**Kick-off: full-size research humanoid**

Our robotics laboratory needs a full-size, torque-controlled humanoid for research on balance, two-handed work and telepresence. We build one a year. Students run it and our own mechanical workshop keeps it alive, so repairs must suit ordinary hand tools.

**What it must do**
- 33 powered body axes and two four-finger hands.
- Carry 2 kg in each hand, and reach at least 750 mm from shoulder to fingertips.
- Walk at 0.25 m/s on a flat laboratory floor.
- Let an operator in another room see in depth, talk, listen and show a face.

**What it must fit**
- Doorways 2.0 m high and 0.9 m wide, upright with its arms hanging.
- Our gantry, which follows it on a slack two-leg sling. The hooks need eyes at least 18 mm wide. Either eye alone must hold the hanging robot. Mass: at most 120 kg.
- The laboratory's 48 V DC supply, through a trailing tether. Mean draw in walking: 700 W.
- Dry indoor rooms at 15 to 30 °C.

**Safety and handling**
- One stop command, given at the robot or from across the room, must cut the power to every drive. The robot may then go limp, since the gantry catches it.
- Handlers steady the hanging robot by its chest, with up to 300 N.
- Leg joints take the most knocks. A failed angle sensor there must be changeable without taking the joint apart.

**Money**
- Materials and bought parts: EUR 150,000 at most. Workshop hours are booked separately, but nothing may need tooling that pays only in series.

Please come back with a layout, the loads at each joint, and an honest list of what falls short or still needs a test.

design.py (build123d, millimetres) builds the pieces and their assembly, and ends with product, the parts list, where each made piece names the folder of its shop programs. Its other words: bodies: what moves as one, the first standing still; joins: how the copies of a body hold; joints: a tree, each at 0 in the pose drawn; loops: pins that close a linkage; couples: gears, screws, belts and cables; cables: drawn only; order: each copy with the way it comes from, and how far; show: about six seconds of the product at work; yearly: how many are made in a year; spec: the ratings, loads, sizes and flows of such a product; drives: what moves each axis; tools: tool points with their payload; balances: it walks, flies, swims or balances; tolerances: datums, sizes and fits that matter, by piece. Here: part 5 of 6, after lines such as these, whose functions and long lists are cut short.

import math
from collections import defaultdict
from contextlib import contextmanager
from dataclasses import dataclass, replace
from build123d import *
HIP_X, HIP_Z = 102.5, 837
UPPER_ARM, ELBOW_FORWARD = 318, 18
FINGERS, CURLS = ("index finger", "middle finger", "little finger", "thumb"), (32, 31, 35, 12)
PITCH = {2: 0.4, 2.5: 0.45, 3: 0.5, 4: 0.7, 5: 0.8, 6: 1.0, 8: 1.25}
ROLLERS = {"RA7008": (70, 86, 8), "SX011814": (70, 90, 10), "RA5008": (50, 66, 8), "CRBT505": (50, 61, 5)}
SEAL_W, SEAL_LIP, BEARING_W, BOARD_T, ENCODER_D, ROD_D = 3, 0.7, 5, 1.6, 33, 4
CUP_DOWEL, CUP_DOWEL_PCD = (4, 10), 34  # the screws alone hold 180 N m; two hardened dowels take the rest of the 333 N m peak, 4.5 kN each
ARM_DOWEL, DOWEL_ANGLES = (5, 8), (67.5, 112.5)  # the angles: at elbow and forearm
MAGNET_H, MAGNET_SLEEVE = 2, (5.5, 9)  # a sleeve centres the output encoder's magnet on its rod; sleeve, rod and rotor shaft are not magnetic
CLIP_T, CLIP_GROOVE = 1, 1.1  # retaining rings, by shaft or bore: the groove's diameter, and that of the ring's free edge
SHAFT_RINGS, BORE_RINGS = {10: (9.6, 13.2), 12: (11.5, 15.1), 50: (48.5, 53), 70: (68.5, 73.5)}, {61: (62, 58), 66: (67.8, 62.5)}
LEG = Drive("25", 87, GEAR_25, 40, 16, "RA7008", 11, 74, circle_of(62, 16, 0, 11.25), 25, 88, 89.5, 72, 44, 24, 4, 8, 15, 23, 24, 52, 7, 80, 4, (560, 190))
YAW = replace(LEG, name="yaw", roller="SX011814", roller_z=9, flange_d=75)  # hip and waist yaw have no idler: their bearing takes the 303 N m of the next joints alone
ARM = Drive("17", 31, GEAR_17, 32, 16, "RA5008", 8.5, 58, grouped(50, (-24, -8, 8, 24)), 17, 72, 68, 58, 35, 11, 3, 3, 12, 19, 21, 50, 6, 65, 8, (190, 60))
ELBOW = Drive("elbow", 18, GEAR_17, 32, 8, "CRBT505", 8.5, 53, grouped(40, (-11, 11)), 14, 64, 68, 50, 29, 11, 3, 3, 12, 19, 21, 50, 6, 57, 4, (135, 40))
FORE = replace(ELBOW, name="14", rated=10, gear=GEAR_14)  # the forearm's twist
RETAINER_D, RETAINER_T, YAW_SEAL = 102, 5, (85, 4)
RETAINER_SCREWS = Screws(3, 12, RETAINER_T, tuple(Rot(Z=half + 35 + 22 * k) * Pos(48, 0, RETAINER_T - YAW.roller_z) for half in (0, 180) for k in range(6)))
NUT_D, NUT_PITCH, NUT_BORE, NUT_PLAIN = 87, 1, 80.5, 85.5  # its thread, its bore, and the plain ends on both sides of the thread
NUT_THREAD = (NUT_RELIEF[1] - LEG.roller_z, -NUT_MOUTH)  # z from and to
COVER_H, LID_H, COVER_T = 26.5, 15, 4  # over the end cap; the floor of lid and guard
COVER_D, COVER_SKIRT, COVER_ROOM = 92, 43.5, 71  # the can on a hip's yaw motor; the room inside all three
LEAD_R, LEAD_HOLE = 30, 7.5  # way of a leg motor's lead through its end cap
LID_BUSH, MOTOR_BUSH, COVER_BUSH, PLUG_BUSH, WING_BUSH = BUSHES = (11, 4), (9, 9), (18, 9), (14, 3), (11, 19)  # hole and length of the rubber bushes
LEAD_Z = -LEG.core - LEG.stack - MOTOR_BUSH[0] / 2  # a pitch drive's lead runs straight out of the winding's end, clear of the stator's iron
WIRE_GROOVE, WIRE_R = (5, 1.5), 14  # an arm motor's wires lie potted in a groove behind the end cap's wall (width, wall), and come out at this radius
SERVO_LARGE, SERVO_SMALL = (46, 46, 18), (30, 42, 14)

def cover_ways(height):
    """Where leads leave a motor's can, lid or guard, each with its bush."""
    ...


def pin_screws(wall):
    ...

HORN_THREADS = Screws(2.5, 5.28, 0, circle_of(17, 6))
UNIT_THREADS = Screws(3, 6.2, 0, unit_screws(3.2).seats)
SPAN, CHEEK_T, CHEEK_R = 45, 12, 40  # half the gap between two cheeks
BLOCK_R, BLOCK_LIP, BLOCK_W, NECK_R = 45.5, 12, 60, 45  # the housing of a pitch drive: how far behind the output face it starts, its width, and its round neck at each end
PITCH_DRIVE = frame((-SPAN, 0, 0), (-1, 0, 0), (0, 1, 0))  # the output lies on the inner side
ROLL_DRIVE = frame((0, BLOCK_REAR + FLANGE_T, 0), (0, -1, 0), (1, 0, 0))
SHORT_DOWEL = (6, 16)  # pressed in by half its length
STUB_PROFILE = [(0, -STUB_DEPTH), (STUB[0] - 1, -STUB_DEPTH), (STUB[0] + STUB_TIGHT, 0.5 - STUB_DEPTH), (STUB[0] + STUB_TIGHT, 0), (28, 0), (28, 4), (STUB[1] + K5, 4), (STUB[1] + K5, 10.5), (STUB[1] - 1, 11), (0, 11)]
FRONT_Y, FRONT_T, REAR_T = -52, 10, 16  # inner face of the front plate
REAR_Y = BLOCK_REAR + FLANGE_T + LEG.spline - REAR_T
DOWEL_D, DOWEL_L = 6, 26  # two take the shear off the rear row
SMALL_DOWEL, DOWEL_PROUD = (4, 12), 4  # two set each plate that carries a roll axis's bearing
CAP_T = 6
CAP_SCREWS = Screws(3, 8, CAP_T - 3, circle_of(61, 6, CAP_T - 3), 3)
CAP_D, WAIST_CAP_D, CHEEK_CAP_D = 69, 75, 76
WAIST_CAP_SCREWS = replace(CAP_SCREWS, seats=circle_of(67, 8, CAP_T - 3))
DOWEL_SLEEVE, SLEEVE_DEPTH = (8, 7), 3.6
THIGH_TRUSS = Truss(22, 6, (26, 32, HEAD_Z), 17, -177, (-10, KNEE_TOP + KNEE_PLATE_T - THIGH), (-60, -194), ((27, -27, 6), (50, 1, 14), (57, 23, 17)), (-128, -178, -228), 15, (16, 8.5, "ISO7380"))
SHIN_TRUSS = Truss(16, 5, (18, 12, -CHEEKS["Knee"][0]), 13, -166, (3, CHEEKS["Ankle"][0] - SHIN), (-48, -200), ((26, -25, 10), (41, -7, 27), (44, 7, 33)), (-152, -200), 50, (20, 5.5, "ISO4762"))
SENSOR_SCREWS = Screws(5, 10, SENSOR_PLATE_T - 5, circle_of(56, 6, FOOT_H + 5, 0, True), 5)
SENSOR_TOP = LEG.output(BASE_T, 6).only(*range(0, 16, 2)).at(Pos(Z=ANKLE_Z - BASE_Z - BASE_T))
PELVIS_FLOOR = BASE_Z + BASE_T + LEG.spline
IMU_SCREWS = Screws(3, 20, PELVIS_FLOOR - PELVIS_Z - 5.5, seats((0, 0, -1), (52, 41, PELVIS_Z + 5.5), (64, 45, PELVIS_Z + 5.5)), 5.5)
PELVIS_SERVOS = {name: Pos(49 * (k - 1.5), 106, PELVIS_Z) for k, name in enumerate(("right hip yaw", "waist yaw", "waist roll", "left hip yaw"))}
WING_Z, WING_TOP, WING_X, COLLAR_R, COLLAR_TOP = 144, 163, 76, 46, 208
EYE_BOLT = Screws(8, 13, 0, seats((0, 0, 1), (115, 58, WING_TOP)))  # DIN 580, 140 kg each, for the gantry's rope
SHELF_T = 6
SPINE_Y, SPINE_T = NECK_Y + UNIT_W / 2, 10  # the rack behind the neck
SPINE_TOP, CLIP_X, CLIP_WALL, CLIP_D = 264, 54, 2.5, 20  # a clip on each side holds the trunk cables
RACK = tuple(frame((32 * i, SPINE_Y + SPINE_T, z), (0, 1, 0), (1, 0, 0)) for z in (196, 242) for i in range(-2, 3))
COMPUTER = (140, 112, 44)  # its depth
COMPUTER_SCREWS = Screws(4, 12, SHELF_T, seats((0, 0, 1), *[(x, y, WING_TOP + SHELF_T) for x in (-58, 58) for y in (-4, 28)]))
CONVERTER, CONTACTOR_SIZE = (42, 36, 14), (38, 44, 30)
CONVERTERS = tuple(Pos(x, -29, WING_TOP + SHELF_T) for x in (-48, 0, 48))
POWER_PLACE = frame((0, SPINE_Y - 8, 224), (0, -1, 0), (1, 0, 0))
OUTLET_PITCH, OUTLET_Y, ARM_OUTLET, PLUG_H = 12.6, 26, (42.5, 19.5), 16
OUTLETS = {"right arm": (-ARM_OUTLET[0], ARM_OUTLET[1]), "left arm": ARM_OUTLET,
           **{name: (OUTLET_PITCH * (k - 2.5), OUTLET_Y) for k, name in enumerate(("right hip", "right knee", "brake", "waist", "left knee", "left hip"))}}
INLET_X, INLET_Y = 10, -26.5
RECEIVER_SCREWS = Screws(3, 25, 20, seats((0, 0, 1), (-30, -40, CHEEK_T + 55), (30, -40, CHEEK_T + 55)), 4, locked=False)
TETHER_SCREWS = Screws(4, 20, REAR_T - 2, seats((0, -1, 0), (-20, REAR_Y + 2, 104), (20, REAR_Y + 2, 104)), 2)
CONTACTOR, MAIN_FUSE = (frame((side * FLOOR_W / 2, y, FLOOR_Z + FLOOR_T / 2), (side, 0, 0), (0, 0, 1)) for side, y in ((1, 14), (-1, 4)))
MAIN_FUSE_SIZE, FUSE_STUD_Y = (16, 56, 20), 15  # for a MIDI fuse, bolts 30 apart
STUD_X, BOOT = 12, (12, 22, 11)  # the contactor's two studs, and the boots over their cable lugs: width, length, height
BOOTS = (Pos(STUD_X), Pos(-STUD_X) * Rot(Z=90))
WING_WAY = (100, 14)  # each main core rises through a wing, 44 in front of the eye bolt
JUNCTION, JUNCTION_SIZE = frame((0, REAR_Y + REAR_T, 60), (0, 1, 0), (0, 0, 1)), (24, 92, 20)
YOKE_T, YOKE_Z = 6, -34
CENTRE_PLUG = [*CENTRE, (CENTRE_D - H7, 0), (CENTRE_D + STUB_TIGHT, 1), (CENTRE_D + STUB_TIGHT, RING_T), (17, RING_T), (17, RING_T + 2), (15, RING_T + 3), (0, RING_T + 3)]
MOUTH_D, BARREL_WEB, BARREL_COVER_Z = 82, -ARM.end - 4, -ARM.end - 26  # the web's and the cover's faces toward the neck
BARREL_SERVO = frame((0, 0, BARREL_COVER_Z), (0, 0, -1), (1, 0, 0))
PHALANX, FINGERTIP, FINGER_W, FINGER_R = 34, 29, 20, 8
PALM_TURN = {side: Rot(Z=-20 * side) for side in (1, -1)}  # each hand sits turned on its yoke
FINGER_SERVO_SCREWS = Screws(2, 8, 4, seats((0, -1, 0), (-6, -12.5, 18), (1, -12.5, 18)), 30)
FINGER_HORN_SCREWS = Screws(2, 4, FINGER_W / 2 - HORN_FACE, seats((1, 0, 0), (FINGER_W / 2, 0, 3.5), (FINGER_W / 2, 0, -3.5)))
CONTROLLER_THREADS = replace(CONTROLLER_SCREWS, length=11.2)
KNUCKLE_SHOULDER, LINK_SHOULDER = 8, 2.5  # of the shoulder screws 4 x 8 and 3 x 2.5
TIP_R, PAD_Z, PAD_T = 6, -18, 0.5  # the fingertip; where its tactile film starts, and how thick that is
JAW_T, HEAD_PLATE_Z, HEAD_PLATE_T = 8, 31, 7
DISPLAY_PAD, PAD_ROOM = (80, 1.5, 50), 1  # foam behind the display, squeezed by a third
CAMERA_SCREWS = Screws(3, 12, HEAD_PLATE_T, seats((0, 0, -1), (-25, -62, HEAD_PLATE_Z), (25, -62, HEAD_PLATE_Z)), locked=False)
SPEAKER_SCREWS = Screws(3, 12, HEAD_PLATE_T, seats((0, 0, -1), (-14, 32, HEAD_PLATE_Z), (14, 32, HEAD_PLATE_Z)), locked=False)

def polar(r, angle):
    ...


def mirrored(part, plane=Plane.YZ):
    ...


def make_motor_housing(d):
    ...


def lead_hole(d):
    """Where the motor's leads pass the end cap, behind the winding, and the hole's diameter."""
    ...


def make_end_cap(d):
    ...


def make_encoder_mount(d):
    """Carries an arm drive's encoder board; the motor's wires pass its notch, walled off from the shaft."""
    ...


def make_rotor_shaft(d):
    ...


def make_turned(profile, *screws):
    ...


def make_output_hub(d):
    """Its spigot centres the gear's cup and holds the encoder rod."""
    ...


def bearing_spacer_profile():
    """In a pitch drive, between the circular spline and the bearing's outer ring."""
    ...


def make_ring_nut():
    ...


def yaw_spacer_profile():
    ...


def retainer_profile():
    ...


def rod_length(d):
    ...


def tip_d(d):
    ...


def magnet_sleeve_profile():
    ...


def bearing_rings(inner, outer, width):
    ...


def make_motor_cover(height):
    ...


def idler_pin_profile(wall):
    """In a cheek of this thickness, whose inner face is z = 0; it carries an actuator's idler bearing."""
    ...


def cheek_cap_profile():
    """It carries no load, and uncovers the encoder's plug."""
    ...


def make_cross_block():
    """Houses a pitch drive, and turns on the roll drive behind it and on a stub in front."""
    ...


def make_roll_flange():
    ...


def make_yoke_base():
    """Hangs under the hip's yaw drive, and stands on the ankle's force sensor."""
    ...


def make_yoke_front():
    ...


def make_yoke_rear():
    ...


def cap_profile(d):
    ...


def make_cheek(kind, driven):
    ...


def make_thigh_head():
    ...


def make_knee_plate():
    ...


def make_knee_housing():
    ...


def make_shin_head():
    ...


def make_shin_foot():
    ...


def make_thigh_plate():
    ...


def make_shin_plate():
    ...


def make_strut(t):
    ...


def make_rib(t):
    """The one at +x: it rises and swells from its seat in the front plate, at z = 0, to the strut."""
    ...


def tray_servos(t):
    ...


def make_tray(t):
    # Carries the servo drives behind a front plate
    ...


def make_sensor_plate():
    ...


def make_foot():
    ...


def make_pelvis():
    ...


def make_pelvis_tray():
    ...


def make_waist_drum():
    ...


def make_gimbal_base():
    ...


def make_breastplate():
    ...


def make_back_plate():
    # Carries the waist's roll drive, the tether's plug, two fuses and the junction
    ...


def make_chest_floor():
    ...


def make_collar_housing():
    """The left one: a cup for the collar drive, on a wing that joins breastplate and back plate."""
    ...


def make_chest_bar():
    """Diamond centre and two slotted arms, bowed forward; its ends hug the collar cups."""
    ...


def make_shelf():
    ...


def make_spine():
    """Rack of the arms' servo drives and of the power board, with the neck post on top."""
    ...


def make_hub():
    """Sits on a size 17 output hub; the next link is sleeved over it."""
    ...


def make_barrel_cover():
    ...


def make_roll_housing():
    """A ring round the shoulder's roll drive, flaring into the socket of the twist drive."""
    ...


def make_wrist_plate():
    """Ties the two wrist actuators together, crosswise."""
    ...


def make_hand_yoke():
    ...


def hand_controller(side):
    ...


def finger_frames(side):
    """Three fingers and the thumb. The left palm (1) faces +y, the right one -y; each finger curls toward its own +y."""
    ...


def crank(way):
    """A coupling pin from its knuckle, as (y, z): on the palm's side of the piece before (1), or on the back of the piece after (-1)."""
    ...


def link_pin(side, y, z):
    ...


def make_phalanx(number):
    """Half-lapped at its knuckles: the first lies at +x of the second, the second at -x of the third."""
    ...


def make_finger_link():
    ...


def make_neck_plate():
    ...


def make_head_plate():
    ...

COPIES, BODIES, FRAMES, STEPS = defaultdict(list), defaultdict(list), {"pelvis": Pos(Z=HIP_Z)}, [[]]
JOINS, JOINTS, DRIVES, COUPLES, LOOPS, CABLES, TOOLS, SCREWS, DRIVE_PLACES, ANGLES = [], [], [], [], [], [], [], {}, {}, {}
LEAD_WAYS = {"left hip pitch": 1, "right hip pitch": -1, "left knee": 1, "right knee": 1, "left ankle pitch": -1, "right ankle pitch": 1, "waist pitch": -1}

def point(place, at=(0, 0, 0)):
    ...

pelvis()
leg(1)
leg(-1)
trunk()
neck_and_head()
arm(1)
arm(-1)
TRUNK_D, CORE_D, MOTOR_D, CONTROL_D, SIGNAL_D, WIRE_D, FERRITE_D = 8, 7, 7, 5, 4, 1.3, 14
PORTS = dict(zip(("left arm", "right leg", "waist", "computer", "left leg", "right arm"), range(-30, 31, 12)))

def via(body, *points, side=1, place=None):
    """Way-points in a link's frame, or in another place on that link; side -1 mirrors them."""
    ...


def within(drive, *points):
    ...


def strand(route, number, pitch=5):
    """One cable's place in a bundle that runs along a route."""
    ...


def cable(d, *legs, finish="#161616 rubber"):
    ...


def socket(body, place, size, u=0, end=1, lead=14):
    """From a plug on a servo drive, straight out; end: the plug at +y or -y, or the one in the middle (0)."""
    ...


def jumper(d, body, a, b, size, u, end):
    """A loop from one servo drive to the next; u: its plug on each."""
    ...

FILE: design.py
def outlet(name):
    x, y = OUTLETS[name]
    return via("chest", (x, y, PLUG_H), (x, y, PLUG_H + 4), place=FRAMES["chest"] * POWER_PLACE)


def port(x, row=1):
    """Out of the junction: its EtherCAT ports lie in the upper row (1), its terminals in the lower."""
    return via("chest", (5 * row, x, JUNCTION_SIZE[2]), (5 * row, x, JUNCTION_SIZE[2] + 5), place=FRAMES["chest"] * JUNCTION)


WINDING = -LEG.core - LEG.stack - LEG.lead_end


def can_leads(drive):
    """Starts of the motor's and the encoders' lead, out through the wall of a can."""
    z, out = cover_ways(COVER_H)[0][1].position.Z, -COVER_D / 2 - 4
    return (within(drive, (0, LEAD_R, WINDING), (0, LEAD_R, -LEG.end), (1, 19, -105), (2, 9, -108), (2.2, -32, z), (2.2, out, z)),
            within(drive, (-3, 0, -LEG.plug), (-3, 0, -LEG.plug - 1), (-3, -13, -107), (-3.6, -32, z), (-3.6, out, z)))


def lid_leads(drive, height):
    """Likewise through a lid or a guard."""
    out = -LEG.end - height
    return within(drive, (0, LEAD_R, WINDING), (0, LEAD_R, out - 2)), within(drive, (0, 0, -LEG.plug), (0, 0, out - 2))


def pitch_leads(drive):
    """Likewise from a pitch drive: the motor's through the wall of its housing, the encoders' through the idler cap."""
    way = LEAD_WAYS[drive]
    return within(drive, *[(0, way * r, LEAD_Z) for r in (LEG.stator_d / 2 - 2.5, NECK_R + 1)]), within(drive, (0, 0, -LEG.plug), (0, 0, -2 * SPAN - CHEEK_T - CAP_T - 2))


def arm_leads(drive, d=ARM):
    """Likewise from an arm drive, as far as the back of its encoder board."""
    return within(drive, (0, WIRE_R, -d.ledge), (0, WIRE_R - 0.1, -d.ledge - BOARD_T)), within(drive, (0, 0, -d.plug))


def motor_wires(drive, d):
    """An arm motor's three wires, drawn as one: from the winding through the end cap's wall and along its groove, to where the lead's sleeve begins."""
    r = lead_hole(d)[0].position.Y
    cable(WIRE_D, within(drive, (0, r, 1 - d.back), (0, r - 0.1, -d.back), (0, (r + WIRE_R) / 2, 4.2 - d.ledge), (0, WIRE_R + 0.1, 1 - d.ledge), (0, WIRE_R, -d.ledge)))


def over_the_spine(name, side, d, angle):
    """From an outlet of the power board through the clip, where a cable of this diameter lies at this angle."""
    across, up = polar((CLIP_D - d) / 2 - 0.1, angle)
    x, z, start = CLIP_X + across, SPINE_TOP + CLIP_WALL + CLIP_D / 2 + up, (POWER_PLACE * Pos(abs(OUTLETS[name][0]), OUTLETS[name][1], PLUG_H + 4)).position
    bend = ((start.X + x) / 2 - 2, start.Y - 3 * d, (start.Z + z) / 2 + 4)
    return outlet(name) + via("chest", bend, (x + 4, start.Y - 6, z + 7), (x, SPINE_Y - 1, z), (x, SPINE_Y + SPINE_T + 1, z), (x + 1, 78, z - 6), side=side)


def wire_leg(side):
    s = "left" if side > 0 else "right"
    hanger, thigh, shin, foot = (f"{s} {n}" for n in ("hip hanger", "thigh", "shin", "foot"))
    on = lambda body, *points: via(body, *points, side=side)
    drives = {body: [FRAMES[body] * seat for seat in tray_servos(t)] for body, t in ((thigh, THIGH_TRUSS), (shin, SHIN_TRUSS))}
    plug = lambda body, k, u, end: socket(body, drives[body][k], SERVO_LARGE, side * u if end else u, end, 8)[::-1]
    upper, lower = lambda *at: plug(thigh, *at), lambda *at: plug(shin, *at)
    back = on("chest", (58, 110, 230), (88, 112, 130), (100, 100, 50)) + on("pelvis", (84, 134, 260), (76, 164, 150)) + on(hanger, (-8, 210, 50))
    behind_hip = on(hanger, (6, 216, -30), (0, 200, -122)) + on(thigh, (8, 120, -162), (0, 52, -134))
    over_knee = on(thigh, (-5, 58, -266), (-34, 104, -312), (-42, 120, -358)) + on(shin, (-22, 70, -88), (-10, 36, -124))

    cable(TRUNK_D, over_the_spine(f"{s} hip", side, TRUNK_D, 35), back, strand(behind_hip, 2, 8), upper(0, -12, -1))
    cable(TRUNK_D, over_the_spine(f"{s} knee", side, TRUNK_D, 125), strand(back + behind_hip[:-1], 3, 8.5), on(thigh, (-10, 62, -172), (-12, 36, -202)), upper(2, -12, -1))
    cable(CONTROL_D, port(PORTS[f"{s} leg"]), on("chest", (40, 150, 60), (60, 196, 0)), strand(back[-2:] + behind_hip, 5, 8), upper(0, -3, 0))
    jumper(TRUNK_D, thigh, *drives[thigh][:2], SERVO_LARGE, (-12 * side, -12 * side), 1)
    jumper(TRUNK_D, shin, *drives[shin], SERVO_LARGE, (-12 * side, -12 * side), 1)
    for body in (thigh, shin):
        for a, b in zip(drives[body], drives[body][1:]):
            jumper(CONTROL_D, body, a, b, SERVO_LARGE, (-9, -3), 0)
    tray = lambda u: socket("pelvis", FRAMES["pelvis"] * PELVIS_SERVOS[f"{s} hip yaw"], SERVO_LARGE, side * u, -1, 8)[::-1]
    motor, encoder = can_leads(f"{s} hip yaw")
    cable(MOTOR_D, motor, on("pelvis", (96, 76, 191), (81, 91, 162)), tray(0))
    cable(SIGNAL_D, encoder, on("pelvis", (106, 79, 196), (90, 89, 162)), tray(11))
    motor, encoder = lid_leads(f"{s} hip roll", LID_H)
    cable(MOTOR_D, motor, on(hanger, (0, 199, 24)), behind_hip, upper(0, 0, -1))
    cable(SIGNAL_D, encoder, on(hanger, (2, 196, -16)), strand(behind_hip, 1, 6)[1:], upper(0, 11, -1))
    motor, encoder = pitch_leads(f"{s} hip pitch")
    cable(MOTOR_D, motor, on(thigh, (11, 10, -82), (-8, 33, -89), (2, 68, -112), (4, 60, -154), (-2, 33, -165)), upper(1, 0, -1))
    slack = on(hanger, (92, 0, 32), (130, 0, 82), (152, 10, 102), (128, 30, 100), (80, 62, 60)) if side > 0 else on(thigh, (76, 14, -8))
    cable(SIGNAL_D, encoder, slack, on(thigh, (62, 62, -50), (28, 72, -130), (11, 44, -158)), upper(1, 11, -1))
    motor, encoder = pitch_leads(f"{s} knee")
    cable(MOTOR_D, motor, on(thigh, (33, 5, -410), (26, 21, -420), (2, 61, -387), (6, 86, -283), (4, 36, -237)), upper(2, 4, 1))
    cable(SIGNAL_D, encoder, on(thigh, (74, 0, -335), (66, 4, -295), (46, 0, -250), (28, 14, -220)), upper(2, 13, -1)[1:])
    cable(TRUNK_D, upper(2, -4, 1)[::-1], on(thigh, (-4, 32, -251)), over_knee, lower(0, -12, -1))
    cable(CONTROL_D, upper(2, -9, 0)[::-1], strand(over_knee, 2, 7), lower(0, -3, 0))
    motor, encoder = pitch_leads(f"{s} ankle pitch")
    cable(MOTOR_D, motor, on(shin, (29, 11, -288), (7, -2, -264), (-4, 4, -246), (-10, 47, -221), (-2, 51, -186)), lower(0, 2, 1))
    cable(SIGNAL_D, encoder, on(shin, (74, 6, -335), (68, 26, -270), (44, 50, -205), (16, 42, -150)), lower(0, 11, -1))
    over_ankle = on(foot, (0, 215, 32), (2, 193, 112)) + on(shin, (-2, 101, -175))
    motor, encoder = lid_leads(f"{s} ankle roll", LID_H)
    cable(MOTOR_D, motor, on(foot, (0, 200, -30)), over_ankle, lower(1, 2, -1))
    cable(SIGNAL_D, encoder, strand(over_ankle, 1, 6), lower(1, 11, -1))
    cable(SIGNAL_D, on(foot, (-30, 30, -100), (-46, 50, -103), (-59, 77, -93), (-56, 93, -50), (-54, 91, 20)), on(shin, (-29, 73, -239)), lower(1, 11, 1))


def wire_arm(side):
    s = "left" if side > 0 else "right"
    barrel, fork, shoulder, upper, fore, prong, wrist, hand = (f"{s} {n}" for n in ("shoulder barrel", "shoulder fork", "shoulder", "upper arm", "forearm", "wrist fork", "wrist", "hand"))
    on, grip = lambda body, *points: via(body, *points, side=side), FRAMES[hand] * PALM_TURN[side]
    row = [FRAMES["chest"] * seat for seat in (RACK[5:][::-1] if side > 0 else RACK[:5])]
    plug = lambda k, u, end: socket("chest", row[k], SERVO_SMALL, u, end, 22 + 4 * k)
    armpit = on("chest", (92, 118, 175), (118, 100, 118), (158, 82, 92), (198, 72, 98), (216, 70, 138)) + on(barrel, (82, 66, -88))
    to_arm = armpit + on(barrel, (100, 66, -52), (122, 52, -72), (120, 34, -112), (100, 22, -146), (108, 6, -176)) + on(upper, (0, -48, -166), (0, -16, -195), (0, -4, -228))
    low_loop = on("chest", (50, 122, 130), (66, 108, 62), (118, 80, 58), (160, 62, 82), (172, 30, 108))

    cable(5, over_the_spine(f"{s} arm", side, 5, 305), on("chest", (56, 112, 268), (60, 116, 246)), socket("chest", row[0], SERVO_SMALL, -3, 0, 18)[::-1])
    cable(CONTROL_D, port(PORTS[f"{s} arm"]), on("chest", (-43, 135, 86), (-62, 124, 160)), plug(4, -4, 0)[::-1])
    for a, b in zip(row, row[1:]):
        jumper(5, "chest", a, b, SERVO_SMALL, (-6 * side, -6 * side), -1)
        jumper(SIGNAL_D, "chest", a, b, SERVO_SMALL, (-8, -8), 0)
    to_barrel = on("chest", (78, 89, 277), (92, 64, 307), (72, 15, 300)) + via(barrel, (0, 17, 26), (0, 16.5, SERVO_SMALL[2]), place=DRIVE_PLACES[f"{s} shoulder pitch"][1] * BARREL_SERVO)
    cable(6, socket("chest", row[0], SERVO_SMALL, 3 * side, -1, 8), to_barrel)
    for name, d in (("collar", ARM), ("shoulder pitch", ARM), ("shoulder roll", ARM), ("upper-arm twist", ARM), ("elbow", ELBOW), ("forearm twist", FORE)):
        motor_wires(f"{s} {name}", d)
    past_the_plug = lambda name: (within(name, (8, -1, -72), (4, 11, -71)), [])
    for n in (0, 1):  # the motor's lead, then the encoders'
        u, across = 4 - 8 * n, 2.2 - 4.4 * n
        name = f"{s} collar"
        cable(4, plug(0, u, 1), strand(low_loop, 1 + 4 * n), within(name, (0, 13 - 11 * n, -ARM.end - 8)), arm_leads(name)[n][::-1])
        name = f"{s} shoulder pitch"
        cable(4, arm_leads(name)[n], within(name, (6, 11 - 12 * n, -ARM.end - 9), (19, across, BARREL_COVER_Z + 7), (20.5, across, BARREL_COVER_Z - 2), (15, across, BARREL_COVER_Z - 13)))
        name = f"{s} shoulder roll"
        cable(4, plug(1, u, 1), strand(armpit, 7 + n), on(fork, (-42, 82, -14 + across), (-10, 72, across), (0, 52, across)), within(name, (0, across, -ARM.end - 10)), arm_leads(name)[n][::-1])
        name = f"{s} upper-arm twist"
        cable(4, plug(2, u, 1), strand(armpit, 9 + n), on(shoulder, (-26, 78, -38 + across), (across, 58, -43.5), (across, 36, -43.5), (across, 18, -44.5)), past_the_plug(name)[n], arm_leads(name)[n][::-1])
        name = f"{s} elbow"
        cable(4, plug(3, u, 1), strand(to_arm[:-2], 1 + n), on(upper, (-22, -48, -215), (-52, -40, -262), (-68, -22, -300 + across), (-56, -18, -UPPER_ARM + across)), within(name, (0, across, -ELBOW.end - 12)), arm_leads(name, ELBOW)[n][::-1])
        name = f"{s} forearm twist"
        cable(4, plug(4, u, 1), strand(to_arm, 3 + n), on(upper, (across, 10, -266)), on(fore, (across, 44, 22), (across, 50, -14), (across, 49, -32)), past_the_plug(name)[n], arm_leads(name, ELBOW)[n][::-1])

    if side > 0:
        forearm = via(upper, (6, 14, -262), (12, 44, -280)) + via(fore, (26, 76, 48), (40, 90, 5), (50, 70, -66), (46, 30, -126)) + via(prong, (14, -40, 108), (6, -28, 60))
        to_hand = via(wrist, (2, -36, 12), (2, -60, -15), (2, -66, -58))
    else:
        forearm = via(upper, (0, 14, -262), (0, 46, -284)) + via(fore, (0, 80, 30), (-4, 90, -40), (-10, 86, -110)) + via(prong, (-8, 42, 100), (-26, 26, 62))
        to_hand = via(prong, (-58, 32, 48), (-61, 55, 15), (-46, 58, -20)) + via(wrist, (-20, 64, -62))
    feed = lambda u: port(side * 26 + u, -1) + on("chest", (60 + side * u, 126, 66), (96 + side * u, 120, 100))
    cable(6, feed(0), strand(to_arm + forearm, 0)[1:], via(wrist, (20, -26 * side, 34), (20, -10 * side, 21)))
    cable(6, feed(7), strand(to_arm + forearm, 5, 6)[1:], to_hand, socket(hand, grip * hand_controller(side), SERVO_SMALL, 0, 1)[::-1])
    cable(3, feed(-7), strand(to_arm + forearm, 6)[1:], via(wrist, (-4, -36 * side, 10), (-8, -34, -8) if side > 0 else (-30, 20, -24), (-30, -28, -34), (-21, -26, -44)), finish="#c9b04a plastic")
    for k, offset in enumerate(finger_frames(side)):
        name, control = f"{s} {FINGERS[k]}", grip * hand_controller(side)
        base = via(hand, (0, -24, 12), place=grip * offset)
        round_palm = via(hand, (-38, -30 * side, -74), (-62, -2 * side, -66), place=grip) if k == 3 else []
        for u, finish in ((0, "#161616 plastic"), (1.7, "#a32020 plastic")):
            cable(1.6, socket(hand, control, SERVO_SMALL, 6 - 4 * k - u, -1, 8), round_palm, via(hand, (-3 - u, -20, 0), (-3 - u, -8.5, 2), place=grip * offset), finish=finish)
        backs = [stop for n in (1, 2) for stop in via(f"{name} {n}", (0, -11, -6), (0, -11, 6 - PHALANX))]
        cable(1.6, socket(hand, control, SERVO_SMALL, 7.6 - 4 * k, -1, 10), round_palm, base, backs, via(f"{name} 3", (0, -10.5, -4), (0, -8.4, PAD_Z - 1)), finish="#b9b4dc plastic")


def wire_trunk():
    chest, gimbal = "chest", "waist gimbal"
    cable(30, via(chest, (0, REAR_Y + REAR_T + 36, 106), (-25, 195, 92), (-118, 205, 35)),
          via("pelvis", (-196, 205, 200), (-172, 215, 130), (-90, 235, 80), (-32, 240, -50), (-38, 225, -260), (-41, 218, -500), (-29, 222, -687), (8, 236, -772), (70, 268, 15 - HIP_Z),
              (138, 345, 15 - HIP_Z), (210, 450, 15 - HIP_Z), (371, 570, 15 - HIP_Z), (534, 562, 15 - HIP_Z), (625, 472, 15 - HIP_Z), (700, 360, 15 - HIP_Z), (830, 165, 15 - HIP_Z)), finish="#1b1c1e plastic")
    x, y = WING_WAY
    to_inlet = lambda side: (via(chest, (x, y, WING_Z), (x, y, WING_TOP), (x, y, WING_TOP + 4), (x - 7, y - 1, 184), (x - 24, y - 4, 191), side=side)
                             + via(chest, (INLET_X + 22, INLET_Y - 2, 24), (INLET_X, INLET_Y, 10), side=side, place=FRAMES[chest] * POWER_PLACE))
    fuse = lambda end: via(chest, *[(MAIN_FUSE_SIZE[0] / 2 + up, end * FUSE_STUD_Y, MAIN_FUSE_SIZE[2] / 2) for up in (0, 2)], place=FRAMES[chest] * MAIN_FUSE)
    boot = lambda k: via(chest, *[(BOOT[1] + out, 0, CONTACTOR_SIZE[2] + BOOT[2] / 2) for out in (0, 1)], place=FRAMES[chest] * CONTACTOR * BOOTS[k])
    cable(CORE_D, via(chest, (4, REAR_Y + REAR_T, 102), (4, 60, 102), (-11, 30, 107), (-38, 20, 112), (-56, 19, 104)), fuse(1)[::-1])
    cable(CORE_D, fuse(-1), via(chest, (-54, -12, 106), (-41, -14, 112), (18, -23, 106), (62, -44, 109), (83, -48, 87), (88, -31, 69)), boot(1)[::-1])
    cable(CORE_D, boot(0), to_inlet(1))
    cable(CORE_D, via(chest, (-4, REAR_Y + REAR_T, 102), (-4, 68, 102), (-26, 45, 106), (-68, 36, 109), (-94, 20, 122)), to_inlet(-1))
    cable(SIGNAL_D, via(chest, (0, REAR_Y + REAR_T, 111), (2, 58, 111), (8, 44, WING_TOP - COMPUTER[2])))
    cable(TRUNK_D, outlet("brake"), via(chest, (-22, -22, 248), (-52, -24, 242), (-72, 3, 238)))
    cable(CONTROL_D, via(chest, (30, 68, 150), (30, 96, 150), (32, 128, 116), (16, 129, 73)), port(PORTS["computer"])[::-1])

    drives = [FRAMES["pelvis"] * seat for seat in PELVIS_SERVOS.values()][::-1]
    plug = lambda k, u, end: socket("pelvis", drives[k], SERVO_LARGE, u, end, 8)[::-1]
    sag = lambda x: via("pelvis", (x, 222, 250), (x, 218, 180), (x, 182, 158))  # the loop that a bow, a lean and a turn together draw out
    cable(TRUNK_D, over_the_spine("waist", 1, TRUNK_D, 215), via(chest, (46, 114, 236), (50, 140, 150), (52, 190, 40)), sag(84), via("pelvis", (84, 151, 160)), plug(0, 12, 1))
    cable(CONTROL_D, port(PORTS["waist"]), via(chest, (17, 146, 69), (41, 198, 32)), sag(72), via("pelvis", (71, 126, 170)), plug(0, -3, 0))
    for a, b in zip(drives, drives[1:]):
        jumper(TRUNK_D, "pelvis", a, b, SERVO_LARGE, (-4, -12), 1)
        jumper(CONTROL_D, "pelvis", a, b, SERVO_LARGE, (-12, -3), 0)
    to_floor = sag(-74)[::-1] + via(chest, (-96, 156, -4), (-88, 92, 26), (-88, 54, 72), (-86, 26, 97))
    cable(TRUNK_D, plug(3, -3, 1)[::-1], via("pelvis", (-75, 148, 155)), to_floor, via(chest, (-70, 5, 99), (-48, -1, 98)))
    cable(CONTROL_D, plug(3, -12, 0)[::-1], via("pelvis", (-86, 126, 170)), sag(-84)[::-1], via(chest, (-104, 154, -4), (-96, 92, 26), (-96, 52, 74), (-94, 12, 100), (-74, -24, 100), (-48, -30, 98)))
    motor, encoder = lid_leads("waist yaw", LID_H)
    under_tray = via("pelvis", (-6, 54, 80), (-20, 118, 80), (-30, 148, 106), (-30, 142, 150))
    cable(MOTOR_D, motor, under_tray, via("pelvis", (-26, 106, 160)), plug(2, 0, -1))
    cable(SIGNAL_D, encoder, via("pelvis", (0, 14, 84)), strand(under_tray, 1, 6), via("pelvis", (-15, 104, 156)), plug(2, 11, -1))
    motor, encoder = lid_leads("waist roll", LID_H)
    behind = via("pelvis", (30, 236, 250), (28, 232, 168), (26, 190, 146), (25, 150, 176), (25, 108, 182))
    cable(MOTOR_D, motor, via(chest, (-2, 204, 16)), behind, plug(1, 0, -1))
    cable(SIGNAL_D, encoder, via(chest, (2, 198, -10)), strand(behind, 1, 6), plug(1, 11, -1))
    motor, encoder = pitch_leads("waist pitch")
    cable(MOTOR_D, motor, via(chest, (35, -3, 75), (37, 9, 97), (31, 46, 105), (10, 63, 96), (-34, 54, 99), (-43, 22, 100), (-35, 3, 101)))  # its loop bends on four diameters at full roll
    cable(SIGNAL_D, encoder, via(gimbal, (80, 4, 12)), via(chest, (80, 36, 44), (64, 46, 77), (43, 40, 98), (20, 6, 96), (-2, -6, 96)))

    cable(5, via(chest, (27, 90, 106), (35, 90, 106)))
    cable(5, via(chest, (87.5, 20, 93), (84, 42, 95), (54, 57, 93), (0, 58, 92), (-50, 58, 94), (-97, 64, 102), (-83, 103, 118), (-49, 92, 112)))
    for side in (1, -1):
        cable(5, via(chest, (49, 90, 104), (58, 91, 100), (78, 92, 80), (104, 66, 46), side=side), via(gimbal, (side * 72, -8, 36), (side * 70, -30, 24), (side * 70, -30, 4)))
    cable(5, via(gimbal, (66, 34, -20), (80, 46, 6)), via(chest, (126, 56, -12), (186, 60, -8), (194, 62, 26), (130, 70, 48), (76, 100, 100), (46, 112, 146), (40, 68, 152)))
    cable(5, via(gimbal, (-66, 34, -20), (-72, 42, 9)), via(chest, (-78, 101, 30), (-40, 133, 51)), port(-12, -1)[::-1])
    cable(SIGNAL_D, via(gimbal, (-103, 20, -20), (-108, 26, 8)), via(chest, (-150, 40, 20), (-122, 26, 78), (-84, 8, 112), (-30, 4, 113), (20, -2, 106), (52, 0, 93)))
    cable(CONTROL_D, via(gimbal, (-103, 46, -50), (-101, 70, -44)), via(chest, (-86, 128, -26), (-66, 158, 24), (-28, 142, 54)), port(-4, -1)[::-1])
    cable(3, via("pelvis", (58, 44, PELVIS_FLOOR + 12), (59, 50, 165), (66, 84, 205), (92, 150, 226)), via(chest, (84, 164, 0), (84, 104, 110), (50, 96, 152), (46, 68, 156)))
    for seat in CONVERTERS:
        x = seat.position.X
        cable(3, via(chest, (x + 12, -11, 177), (0.4 * x + 10, 6, 176), (0.4 * x + 10, 12, WING_TOP)))
    for u, finish in ((0, "#a32020 plastic"), (3, "#161616 plastic")):
        cable(2, via(chest, (48 + u, -24, WING_TOP + SHELF_T + CONVERTER[2]), (52 + u, -16, 204), (62 + u, 3, 220)), finish=finish)
    neck = via(chest, (20, 68, 150), (24, 96, 170), (30, 112, 250), (44, 66, 320))
    cable(4, port(6, -1), via(chest, (24, 134, 70), (36, 134, 150), (32, 112, 250), (30, 70, 290), (32, 30, 292), (21, 16, 280)))
    cable(4, via(chest, (-21, 16, 280), (-45, 21, 309), (-65, 37, 341)), via("neck", (-46, 48, -13), (-31, 39, -3), (-30, 21, 0)))
    cable(4, strand(neck, 1), via("head", (44, 46, -14), (58, 4, 22), (62, -40, 40), (53, -72, 37), (48, -88, 36), (48, -93, 36)), finish="#ececee plastic")
    ferrite = via(chest, (40, 58, 324), (40, 52, 350))  # moulded on the camera's lead
    cable(FERRITE_D, ferrite)
    cable(4, strand(neck, 2)[:-1], via(chest, (38, 72, 296)), ferrite, via("head", (24, 52, -10), (10, 20, 22), (0, -16, 34), (0, -28, 52), (0, -40, 60)))
    cable(4, strand(neck, 3), via("head", (40, 86, -35), (30, 74, -1), (30, 64, 45), (24, 48, 68)))


wire_trunk()
for side in (1, -1):
    wire_leg(side)
    wire_arm(side)

# ================================================================ at work
def pose(seconds, *parts):
    return {"move": {name: round(angle - ANGLES[name], 1) for part in parts for name, angle in part.items()}, "seconds": seconds}


def at_rest(*names):
    return {name: angle for name, angle in ANGLES.items() if name.startswith(names)}


def lifted(s, yaw, roll):
    return {f"{s} hip yaw": yaw, f"{s} hip roll": roll, f"{s} hip pitch": -45, f"{s} knee": 85, f"{s} ankle pitch": -40, f"{s} ankle roll": -roll}


def standing(s):
    return at_rest(f"{s} hip", f"{s} knee", f"{s} ankle")


def arms(collar, pitch, roll, twist, elbow, wrist):
    return {f"{s} {axis}": angle for side, s in ((1, "left"), (-1, "right")) for axis, angle in
            (("collar", collar), ("shoulder pitch", pitch), ("shoulder roll", roll), ("upper-arm twist", twist), ("elbow", elbow), ("forearm twist", 20), ("wrist pitch", wrist / 3), ("wrist roll", -wrist))}


def hands(curl):
    return {f"{s} {name}": curl / (4 if name == "thumb" else 1) for s in ("left", "right") for name in FINGERS}


def posture(*angles):
    return dict(zip(("waist yaw", "waist pitch", "waist roll", "neck yaw", "neck pitch"), angles))


SHOW = [
    pose(1.1, lifted("left", 3, 16), posture(-8, 0, -6, 0, 5), arms(5, -20, 18, 8, 85, 0), hands(4)),
    pose(1.1, standing("left"), posture(-15, 22, 0, -10, 22), arms(-12, -58, 10, 12, 42, 15)),
    pose(0.5, arms(-16, -58, 5, 16, 42, 15), hands(50)),
    pose(1.2, lifted("right", 8, 13), posture(10, -4, 6, 25, 0), arms(-8, -32, 8, 14, 100, -15)),
    pose(1.1, standing("right"), posture(42, 12, 0, 20, 15), arms(-16, -70, 5, 16, 35, 20)),
    pose(0.4, arms(-10, -70, 14, 10, 35, 20), hands(4)),
    pose(1.2, ANGLES),
]

# ================================================================ the pieces
RED, GLOSS_RED, BLACK = "#b5292b anodised aluminium", "#a80f26 paint", "#1b1c1e anodised aluminium"
ALU, ALU_HARD, STAINLESS = "aluminium 6061-T6", "aluminium 7075-T6", "stainless steel 303"


def made(name, finish, material=ALU):
    return {"folder": name.lower().replace(" ", "_").replace("-", "_"), "material": material, "finish": finish}


def bought(name, grams, finish, material, *screws, **more):
    return {"bought": name, "grams": grams, "finish": finish, "material": material, **({"threads": [t for s in screws for t in s.threads()]} if screws else {}), **more}


def male(m, start, end):
    return {"threads": [{"male": True, "d": m, "pitch": PITCH[m], "from": [0, 0, -start], "to": [0, 0, -end]}]}


def nut_thread(place, outside=False):
    return {"threads": [{"male": outside, "d": NUT_D, "pitch": NUT_PITCH, "from": point(place, (0, 0, NUT_THREAD[0])), "to": point(place, (0, 0, NUT_THREAD[1]))}]}


def drive_pieces(d):
    g = d.gear
    gear = f"strain wave gear component set CSG-{g.size}-{g.ratio}-2A, {g.ratio}:1, with solid wave generator and friction shim"
    motor = f"frameless brushless motor {d.stator_d} x {d.stack} mm, 48 V, {({25: '1.5 N m, 4.8 N m peak, 50 A', 17: '0.42 N m, 1.2 N m peak, 10 A', 14: '0.2 N m, 0.6 N m peak, 6 A'})[d.motor]}"
    return {
        f"Gear circular spline {g.size}": bought(gear, round(0.45 * g.grams), "blackened steel", "steel"),
        f"Gear flexspline {g.size}": bought(gear, round(0.15 * g.grams), "steel", "steel"),
        f"Wave generator {g.size}": bought(gear, round(0.4 * g.grams), "steel", "steel"),
        f"Motor stator {d.motor}": bought(motor, d.grams[0], "copper", "steel"),
        f"Motor rotor {d.motor}": bought(motor, d.grams[1], "steel", "steel"),
    }


def shaft_pieces(d):
    return {
        f"Lip seal {d.motor}": bought(f"radial lip seal {d.shaft_d} x {d.seal_d} x {SEAL_W} NBR", 2, "black rubber", "rubber NBR"),
        f"Encoder ring magnet {d.motor}": bought(f"encoder ring magnet, 32 poles, {tip_d(d)} mm bore", 2, "dark grey plastic", "ferrite"),
        f"Encoder rod {d.motor}": {"bought": f"ISO2338 {ROD_D}x{rod_length(d)}", "finish": "stainless steel", "material": STAINLESS},
        f"Encoder board {d.motor}": bought("dual magnetic encoder board 5 V: incremental on the motor, 18-bit absolute on the output", 6, "#1f7a3a plastic", "FR4"),
    }


ACTUATOR = "servo actuator 42 mm, 24 V 20 W, 5.1 N m, 10 N m peak, with reducer, driver and absolute encoder"
FINGER_DRIVE = "micro servo 7.4 V, 0.5 N m, 1.1 N m peak, with potentiometer"
SUPPLY = "DC/DC converter 48 V to 24 V, 240 W, with fans and keyed plug"
SCREEN = "LCD module 4.3 inch, 105.5 x 67, with its plug for video and 5 V"
CAMERA, RECEIVER = "stereo camera, 60 mm base, USB 5 V", "radio emergency stop set 24 V: two-channel receiver with stop button, and its hand-held sender"
PIECES = {
    "Motor housing 25": made("Motor housing 25", BLACK),
    "End cap 25": made("End cap 25", BLACK),
    "Motor housing 17": made("Motor housing 17", BLACK),
    "End cap 17": made("End cap 17", BLACK),
    "Motor housing 14": made("Motor housing 14", BLACK),
    "End cap 14": made("End cap 14", BLACK),
    "Motor housing elbow": made("Motor housing elbow", BLACK),
    **{f"Output hub {d.name}": made(f"Output hub {d.name}", "stainless steel" if d is YAW else "blackened steel", STAINLESS) for d in (LEG, YAW, ARM, ELBOW, FORE)},
    "Bearing spacer": made("Bearing spacer", "stainless steel", STAINLESS),
    "Ring nut": made("Ring nut", "stainless steel", STAINLESS) | nut_thread(Location(), True),
    "Yaw spacer": made("Yaw spacer", "stainless steel", STAINLESS),
    "Yaw retainer": made("Yaw retainer", BLACK, ALU_HARD),
    "Encoder mount": made("Encoder mount", BLACK),
    "Rotor shaft 25": made("Rotor shaft 25", "stainless steel", STAINLESS),
    "Rotor shaft 17": made("Rotor shaft 17", "stainless steel", STAINLESS),
    "Magnet sleeve": made("Magnet sleeve", "aluminium"),
    "Centre plug": made("Centre plug", BLACK),
    "Pelvis tray": made("Pelvis tray", BLACK),
    "Motor cover": made("Motor cover", BLACK),
    "Motor lid": made("Motor lid", BLACK),
    "Cross block": made("Cross block", BLACK) | nut_thread(PITCH_DRIVE),
    "Roll flange": made("Roll flange", BLACK),
    "Yoke base": made("Yoke base", BLACK),
    "Yoke front plate": made("Yoke front plate", BLACK),
    "Yoke rear plate": made("Yoke rear plate", BLACK) | nut_thread(ROLL_DRIVE),
    "Roll cap": made("Roll cap", BLACK),
    "Waist cap": made("Waist cap", BLACK),
    "Cheek cap": made("Cheek cap", BLACK),
    "Knee housing": made("Knee housing", BLACK) | nut_thread(PITCH_DRIVE),
    "Sensor plate": made("Sensor plate", BLACK),
    "Thigh tray": made("Thigh tray", BLACK),
    "Shin tray": made("Shin tray", BLACK),
    "Waist drum": made("Waist drum", BLACK),
    "Gimbal base": made("Gimbal base", BLACK),
    "Waist output cheek": made("Waist output cheek", BLACK),
    "Waist idler cheek": made("Waist idler cheek", BLACK),
    "Chest floor": made("Chest floor", BLACK),
    "Hub": made("Hub", BLACK),
    "Barrel cover": made("Barrel cover", BLACK),
    "Roll housing": made("Roll housing", BLACK),
    "Wrist plate": made("Wrist plate", BLACK),
    "Hand yoke": made("Hand yoke", BLACK),
    "Neck plate": made("Neck plate", BLACK),
    "Head plate": made("Head plate", BLACK),
    "Finger phalanx 1": made("Finger phalanx 1", BLACK),
    "Finger phalanx 2": made("Finger phalanx 2", BLACK),
    "Finger phalanx 3": made("Finger phalanx 3", BLACK),
    "Finger link": made("Finger link", "aluminium"),
    "Idler stub": made("Idler stub", "stainless steel", STAINLESS),
    "Wrist idler pin": made("Wrist idler pin", "stainless steel", STAINLESS),
    "Neck idler pin": made("Neck idler pin", "stainless steel", STAINLESS),
    "Hip output cheek": made("Hip output cheek", RED, ALU_HARD),
    "Hip idler cheek": made("Hip idler cheek", RED, ALU_HARD),
    "Knee output cheek": made("Knee output cheek", RED, ALU_HARD),
    "Knee idler cheek": made("Knee idler cheek", RED, ALU_HARD),
    "Ankle output cheek": made("Ankle output cheek", RED, ALU_HARD),
    "Ankle idler cheek": made("Ankle idler cheek", RED, ALU_HARD),
    "Thigh plate": made("Thigh plate", RED),
    "Thigh strut": made("Thigh strut", RED, ALU_HARD),
    "Thigh rib left": made("Thigh rib left", RED),
    "Thigh rib right": made("Thigh rib right", RED),
    "Thigh head plate": made("Thigh head plate", RED),
    "Shin plate": made("Shin plate", RED),
    "Shin strut": made("Shin strut", RED, ALU_HARD),
    "Shin rib left": made("Shin rib left", RED),
    "Shin rib right": made("Shin rib right", RED),
    "Shin head plate": made("Shin head plate", RED),
    "Knee plate": made("Knee plate", RED),
    "Shin foot plate": made("Shin foot plate", RED),
    "Foot": made("Foot", RED),
    "Pelvis": made("Pelvis", RED),
    "Breastplate": made("Breastplate", RED),
    "Back plate": made("Back plate", RED) | nut_thread(ROLL_DRIVE),
    "Collar housing left": made("Collar housing left", RED),
    "Collar housing right": made("Collar housing right", RED),
    "Chest bar": made("Chest bar", RED),
    "Spine plate": made("Spine plate", RED),
    "Shelf": made("Shelf", RED),
    "Shoulder cap": made("Shoulder cap", RED),
    "Shoulder idler cap": made("Shoulder idler cap", RED),
    "Elbow idler cap": made("Elbow idler cap", RED),
    "Wrist bulb": made("Wrist bulb", RED),

    "Jaw left": made("Jaw left", RED),
    "Jaw right": made("Jaw right", RED),
    "Shoulder barrel": made("Shoulder barrel", RED, ALU_HARD),
    "Shoulder fork": made("Shoulder fork", RED, ALU_HARD),
    "Upper arm left": made("Upper arm left", RED, ALU_HARD),
    "Upper arm right": made("Upper arm right", RED, ALU_HARD),
    "Forearm": made("Forearm", RED, ALU_HARD),
    "Wrist fork": made("Wrist fork", RED, ALU_HARD),
    "Upper-arm sleeve": made("Upper-arm sleeve", GLOSS_RED),
    "Ankle motor guard": made("Ankle motor guard", BLACK),
    "Palm left": made("Palm left", "#222326 plastic", "PA12"),
    "Palm right": made("Palm right", "#222326 plastic", "PA12"),
    "Display bezel": made("Display bezel", "#222326 plastic", "PA12"),
    "Display frame": made("Display frame", "#222326 plastic", "PA12"),
    "Head crest": made("Head crest", "#a5232a paint", "PA12"),
    "Sole": made("Sole", "#2a2a2a rubber", "rubber NR"),
    "Power board": made("Power board", "green", "FR4"),
    **drive_pieces(LEG), **drive_pieces(ARM), **drive_pieces(FORE), **shaft_pieces(LEG), **shaft_pieces(ARM),
    **{f"Bearing {n} {r} ring": {"bought": f"BEARING {n}"} for n in (6801, 6802, 6805) for r in ("inner", "outer")},
    **{f"Bearing {n} {r} ring": bought(f"ball bearing {n}", g, "steel", "steel") for n, grams in ((6808, (12, 21)), (6708, (9, 14))) for r, g in zip(("inner", "outer"), grams)},
    **{f"Bearing {n} {r} ring": bought("crossed roller bearing {}, {} x {} x {}".format(n, *ROLLERS[n]), g, "steel", "steel")
       for n, grams in zip(ROLLERS, ((45, 55), (65, 125), (35, 45), (15, 17))) for r, g in zip(("inner", "outer"), grams)},
    **{f"Shaft ring {d}": bought(f"circlip DIN 471 {d} x {CLIP_T}", 0.4, "blackened steel", "spring steel", flexible=True) for d in (10, 12)},
    **{f"Shaft ring {d}": bought(f"light retaining ring for a {d} mm shaft", grams, "blackened steel", "spring steel", flexible=True) for d, grams in ((50, 3), (70, 4.4))},
    **{f"Bore ring {d}": bought(f"light retaining ring for a {d} mm bore", 3.5, "blackened steel", "spring steel", flexible=True) for d in BORE_RINGS},
    "Yaw seal": bought("radial lip seal {} x {} x {} NBR".format(YAW.flange_d, *YAW_SEAL), 8, "black rubber", "rubber NBR"),
    **{name: {"bought": f"{norm} M{m:g}x{length:g}", "finish": "blackened steel"} for name, (norm, m, length) in SCREWS.items()},
    **{f"Cable bush {hole}x{length}": bought(f"flanged cable bush for a {hole} mm hole, {length} long", 0.4, "black rubber", "rubber NBR") for hole, length in BUSHES},
    "Cable clamp": bought(f"rubber-lined P-clip DIN 3016, {CLIP_D} x 9, for strain relief", 6, "#1c1c1c paint", "steel"),
    "Dowel": {"bought": f"ISO2338 {DOWEL_D}x{DOWEL_L}"},
    "Small dowel": {"bought": "ISO2338 {}x{}".format(*SMALL_DOWEL)},
    "Short dowel": {"bought": "ISO2338 {}x{}".format(*SHORT_DOWEL)},
    "Pull dowel": bought("hardened dowel pin {} m6 x {}, with an M3 thread to pull it".format(*ARM_DOWEL), 0.9, "steel", "steel"),
    "Cup dowel": bought("hardened dowel pin ISO 8734, {} m6 x {}".format(*CUP_DOWEL), 1, "steel", "steel"),
    "Dowel sleeve": bought("hardened dowel sleeve {} m6 x {}, for an M5 screw".format(*DOWEL_SLEEVE), 1.4, "steel", "steel"),
    "Eye bolt": bought("lifting eye bolt DIN 580 M8, 140 kg", 50, "zinc steel", "steel", **male(EYE_BOLT.m, 0, EYE_BOLT.length)),
    "Encoder magnet": bought(f"encoder magnet NdFeB N35SH, disc {ROD_D} x {MAGNET_H}, magnetised across its diameter", 0.2, "steel", "NdFeB"),
    "Insert M2": {"bought": "INSERT M2x4"},
    "Insert M3": {"bought": "INSERT M3x6"},
    "Insert M4": {"bought": "INSERT M4x8"},
    "Leg servo drive": bought("EtherCAT servo drive 48 V, 25 A, 50 A peak, with safe torque off", 70, "#2c7d46 plastic", "FR4"),
    "Arm servo drive": bought("EtherCAT servo drive 48 V, 5 A, 10 A peak, with safe torque off", 30, "#2c7d46 plastic", "FR4"),
    "Hand controller": bought("four-channel servo controller with tactile inputs, 24 V in, 7.4 V 6 A out", 25, "#1c1c1c plastic", "FR4", CONTROLLER_THREADS),
    "Actuator case": bought(ACTUATOR, 190, BLACK, "aluminium", UNIT_THREADS),
    "Actuator gearhead": bought(ACTUATOR, 125, "aluminium", "aluminium"),
    "Actuator output": bought(ACTUATOR, 25, "aluminium", "aluminium", HORN_THREADS),
    "Finger servo": bought(FINGER_DRIVE, 26, "#1c1c1c plastic", "aluminium", FINGER_SERVO_SCREWS, link_pin(-1, *crank(1))),
    "Finger servo horn": bought(FINGER_DRIVE, 2, "aluminium", "aluminium", replace(FINGER_HORN_SCREWS, length=4.36)),
    "Knuckle pin": bought("low-head shoulder screw 4 x 8, M3, with thread lock", 1.3, "steel", STAINLESS, **male(3, KNUCKLE_SHOULDER, KNUCKLE_SHOULDER + 4)),
    "Link pin": bought("low-head shoulder screw 3 x 2.5, M2, with thread lock", 0.4, "steel", STAINLESS, **male(2, LINK_SHOULDER, LINK_SHOULDER + 3)),
    "Fingertip sensor": bought("wrap-round tactile film sensor 18 x 42 in polyimide, 5 V", 0.5, "#d9ae1c plastic", "polyimide"),
    "Force sensor": bought("six-axis force and torque sensor 85 mm, 3800 N, 185 N m, 24 V", 630, "stainless steel", "stainless steel", SENSOR_TOP, SENSOR_SCREWS),
    "Inertial unit": bought("inertial measurement unit, USB 5 V", 17, "#202020 plastic", "aluminium", IMU_SCREWS),
    "Computer": bought("fanless real-time computer 24 V 65 W with two EtherCAT ports", 1100, "#2a2a28 paint", "aluminium", COMPUTER_SCREWS),
    "Logic converter": bought("DC/DC converter 24 V to 12 V or 5 V, 50 W", 60, "#e4e4e6 plastic", "aluminium"),
    "Waist converter": bought(SUPPLY, 380, "#252527 paint", "aluminium", RECEIVER_SCREWS),
    "Converter plug": bought(SUPPLY, 6, "#e9b51c plastic", "PA6"),
    "Contactor": bought("DC contactor 48 V 100 A with precharge, 24 V coil", 180, "#202020 plastic", "PBT-GF30 V0"),
    "Fuse holder": bought("blade fuse holder 58 V with cap and 7.5 A fuse", 14, "#1c1c1c plastic", "PA6"),
    "Main fuse holder": bought("holder for a bolt-down fuse, with cover and 80 A 70 V fuse", 45, "#1c1c1c plastic", "PA6"),
    "Junction": bought("EtherCAT junction with six ports, 24 V, with terminals for both 24 V rails and both stop channels", 90, "#2a2a28 paint", "aluminium"),
    "Stop receiver": bought(RECEIVER, 170, "#4fcdf0 plastic", "ABS"),
    "Emergency stop button": bought(RECEIVER, 20, "#b5121f plastic", "ABS"),
    "Tether plug": bought("hybrid tether connector: 48 V 100 A, Ethernet, stop loop", 160, "#1c1c1c plastic", "aluminium", TETHER_SCREWS),
    "Fan": bought("fan 12 V 1 W, 40 mm, on a heat sink", 55, "#303236 plastic", "PBT"),
    "Brake resistor": bought("braking resistor 1.5 ohm 100 W, 2 kW for a second, with its chopper for 48 V, which switches at 53 to 56 V", 110, "#1c1c1c paint", "aluminium"),
    "Standoff": bought("hexagon standoff M3 x 8, male and female", 1.6, "brass", "brass", threads=male(3, 0, 6)["threads"] + [{"male": False, "d": 3, "pitch": 0.5, "from": [0, 0, 8], "to": [0, 0, 2]}]),
    "Display": bought(SCREEN, 70, "#34363c glass", "glass"),
    "Display pad": bought(f"self-adhesive foam pad {DISPLAY_PAD[0]} x {DISPLAY_PAD[2]} x {DISPLAY_PAD[1]} mm", 1, "black rubber", "PU foam"),
    "Display plug": bought(SCREEN, 4, "#ececee plastic", "PVC"),
    "Stereo camera": bought(CAMERA, 140, "#ececee plastic", "ABS", CAMERA_SCREWS),
    "Camera lens": bought(CAMERA, 8, "#202124 plastic", "ABS"),
    "Loudspeaker": bought("speakerphone with microphones, USB 5 V 5 W", 200, "#2a2b2e plastic", "ABS", SPEAKER_SCREWS),
}


def copies(name, piece):
    return [place * piece for place in COPIES[name]]


if __name__ == "__main__":
    RINGS = {n: bearing_rings(*sizes) for n, sizes in {6801: (12, 21, 5), 6802: (15, 24, 5), 6805: (25, 37, 7), 6808: (40, 52, 7), 6708: (40, 50, 6), **ROLLERS}.items()}
    assembly = Compound(children=[
        *copies("Motor housing 25", make_motor_housing(LEG)),  # Motor housing 25
        *copies("End cap 25", make_end_cap(LEG)),  # End cap 25
        *copies("Motor housing 17", make_motor_housing(ARM)),  # Motor housing 17
        *copies("End cap 17", make_end_cap(ARM)),  # End cap 17
        *copies("Motor housing 14", make_motor_housing(FORE)),  # Motor housing 14
        *copies("End cap 14", make_end_cap(ELBOW)),  # End cap 14
        *copies("Motor housing elbow", make_motor_housing(ELBOW)),  # Motor housing elbow
        *copies("Output hub 25", make_output_hub(LEG)),  # Output hub 25
        *copies("Output hub yaw", make_output_hub(YAW)),  # Output hub yaw
        *copies("Output hub 17", make_output_hub(ARM)),  # Output hub 17
        *copies("Output hub elbow", make_output_hub(ELBOW)),  # Output hub elbow
        *copies("Output hub 14", make_output_hub(FORE)),  # Output hub 14
        *copies("Bearing spacer", make_turned(bearing_spacer_profile())),  # Bearing spacer
        *copies("Ring nut", make_ring_nut()),  # Ring nut
        *copies("Yaw spacer", make_turned(yaw_spacer_profile())),  # Yaw spacer
        *copies("Yaw retainer", make_turned(retainer_profile(), RETAINER_SCREWS)),  # Yaw retainer
        *copies("Encoder mount", make_encoder_mount(ARM)),  # Encoder mount
        *copies("Rotor shaft 25", make_rotor_shaft(LEG)),  # Rotor shaft 25
        *copies("Rotor shaft 17", make_rotor_shaft(ARM)),  # Rotor shaft 17
        *copies("Magnet sleeve", make_turned(magnet_sleeve_profile())),  # Magnet sleeve
        *copies("Centre plug", make_turned(CENTRE_PLUG)),  # Centre plug
        *copies("Pelvis tray", make_pelvis_tray()),  # Pelvis tray
        *copies("Motor cover", make_motor_cover(COVER_H)),  # Motor cover
        *copies("Motor lid", make_motor_cover(LID_H)),  # Motor lid
        *copies("Cross block", make_cross_block()),  # Cross block
        *copies("Roll flange", make_roll_flange()),  # Roll flange
        *copies("Yoke base", make_yoke_base()),  # Yoke base
        *copies("Yoke front plate", make_yoke_front()),  # Yoke front plate
        *copies("Yoke rear plate", make_yoke_rear()),  # Yoke rear plate
        *copies("Roll cap", make_turned(cap_profile(CAP_D), CAP_SCREWS)),  # Roll cap
        *copies("Waist cap", make_turned(cap_profile(WAIST_CAP_D), WAIST_CAP_SCREWS)),  # Waist cap
        *copies("Cheek cap", make_turned(cheek_cap_profile(), CAP_SCREWS)),  # Cheek cap
        *copies("Knee housing", make_knee_housing()),  # Knee housing
        *copies("Sensor plate", make_sensor_plate()),  # Sensor plate
        *copies("Thigh tray", make_tray(THIGH_TRUSS)),  # Thigh tray
        *copies("Shin tray", make_tray(SHIN_TRUSS)),  # Shin tray
        *copies("Waist drum", make_waist_drum()),  # Waist drum
        *copies("Gimbal base", make_gimbal_base()),  # Gimbal base
        *copies("Waist output cheek", make_cheek("Waist", True)),  # Waist output cheek
        *copies("Waist idler cheek", make_cheek("Waist", False)),  # Waist idler cheek
        *copies("Chest floor", make_chest_floor()),  # Chest floor
        *copies("Hub", make_hub()),  # Hub
        *copies("Barrel cover", make_barrel_cover()),  # Barrel cover
        *copies("Roll housing", make_roll_housing()),  # Roll housing
        *copies("Wrist plate", make_wrist_plate()),  # Wrist plate
        *copies("Hand yoke", make_hand_yoke()),  # Hand yoke
        *copies("Neck plate", make_neck_plate()),  # Neck plate
        *copies("Head plate", make_head_plate()),  # Head plate
        *copies("Finger phalanx 1", make_phalanx(1)),  # Finger phalanx 1
        *copies("Finger phalanx 2", make_phalanx(2)),  # Finger phalanx 2
        *copies("Finger phalanx 3", make_phalanx(3)),  # Finger phalanx 3
        *copies("Finger link", make_finger_link()),  # Finger link
        *copies("Idler stub", make_turned(STUB_PROFILE)),  # Idler stub
        *copies("Wrist idler pin", make_turned(idler_pin_profile(YOKE_T), pin_screws(YOKE_T))),  # Wrist idler pin
        *copies("Neck idler pin", make_turned(idler_pin_profile(JAW_T), pin_screws(JAW_T))),  # Neck idler pin
        *copies("Hip output cheek", make_cheek("Hip", True)),  # Hip output cheek
        *copies("Hip idler cheek", make_cheek("Hip", False)),  # Hip idler cheek
        *copies("Knee output cheek", make_cheek("Knee", True)),  # Knee output cheek
        *copies("Knee idler cheek", make_cheek("Knee", False)),  # Knee idler cheek
        *copies("Ankle output cheek", make_cheek("Ankle", True)),  # Ankle output cheek
        *copies("Ankle idler cheek", make_cheek("Ankle", False)),  # Ankle idler cheek
        *copies("Thigh plate", make_thigh_plate()),  # Thigh plate
        *copies("Thigh strut", make_strut(THIGH_TRUSS)),  # Thigh strut
        *copies("Thigh rib left", make_rib(THIGH_TRUSS)),  # Thigh rib left
        *copies("Thigh rib right", mirrored(make_rib(THIGH_TRUSS))),  # Thigh rib right
        *copies("Thigh head plate", make_thigh_head()),  # Thigh head plate
        *copies("Shin plate", make_shin_plate()),  # Shin plate
        *copies("Shin strut", make_strut(SHIN_TRUSS)),  # Shin strut
        *copies("Shin rib left", make_rib(SHIN_TRUSS)),  # Shin rib left
        *copies("Shin rib right", mirrored(make_rib(SHIN_TRUSS))),  # Shin rib right
        *copies("Shin head plate", make_shin_head()),  # Shin head plate
        *copies("Knee plate", make_knee_plate()),  # Knee plate
        *copies("Shin foot plate", make_shin_foot()),  # Shin foot plate
        *copies("Foot", make_foot()),  # Foot
        *copies("Pelvis", make_pelvis()),  # Pelvis
        *copies("Breastplate", make_breastplate()),  # Breastplate
        *copies("Back plate", make_back_plate()),  # Back plate
        *copies("Collar housing left", make_collar_housing()),  # Collar housing left
        *copies("Collar housing right", mirrored(make_collar_housing())),  # Collar housing right
        *copies("Chest bar", make_chest_bar()),  # Chest bar
        *copies("Spine plate", make_spine()),  # Spine plate
        *copies("Shelf", make_shelf()),  # Shelf
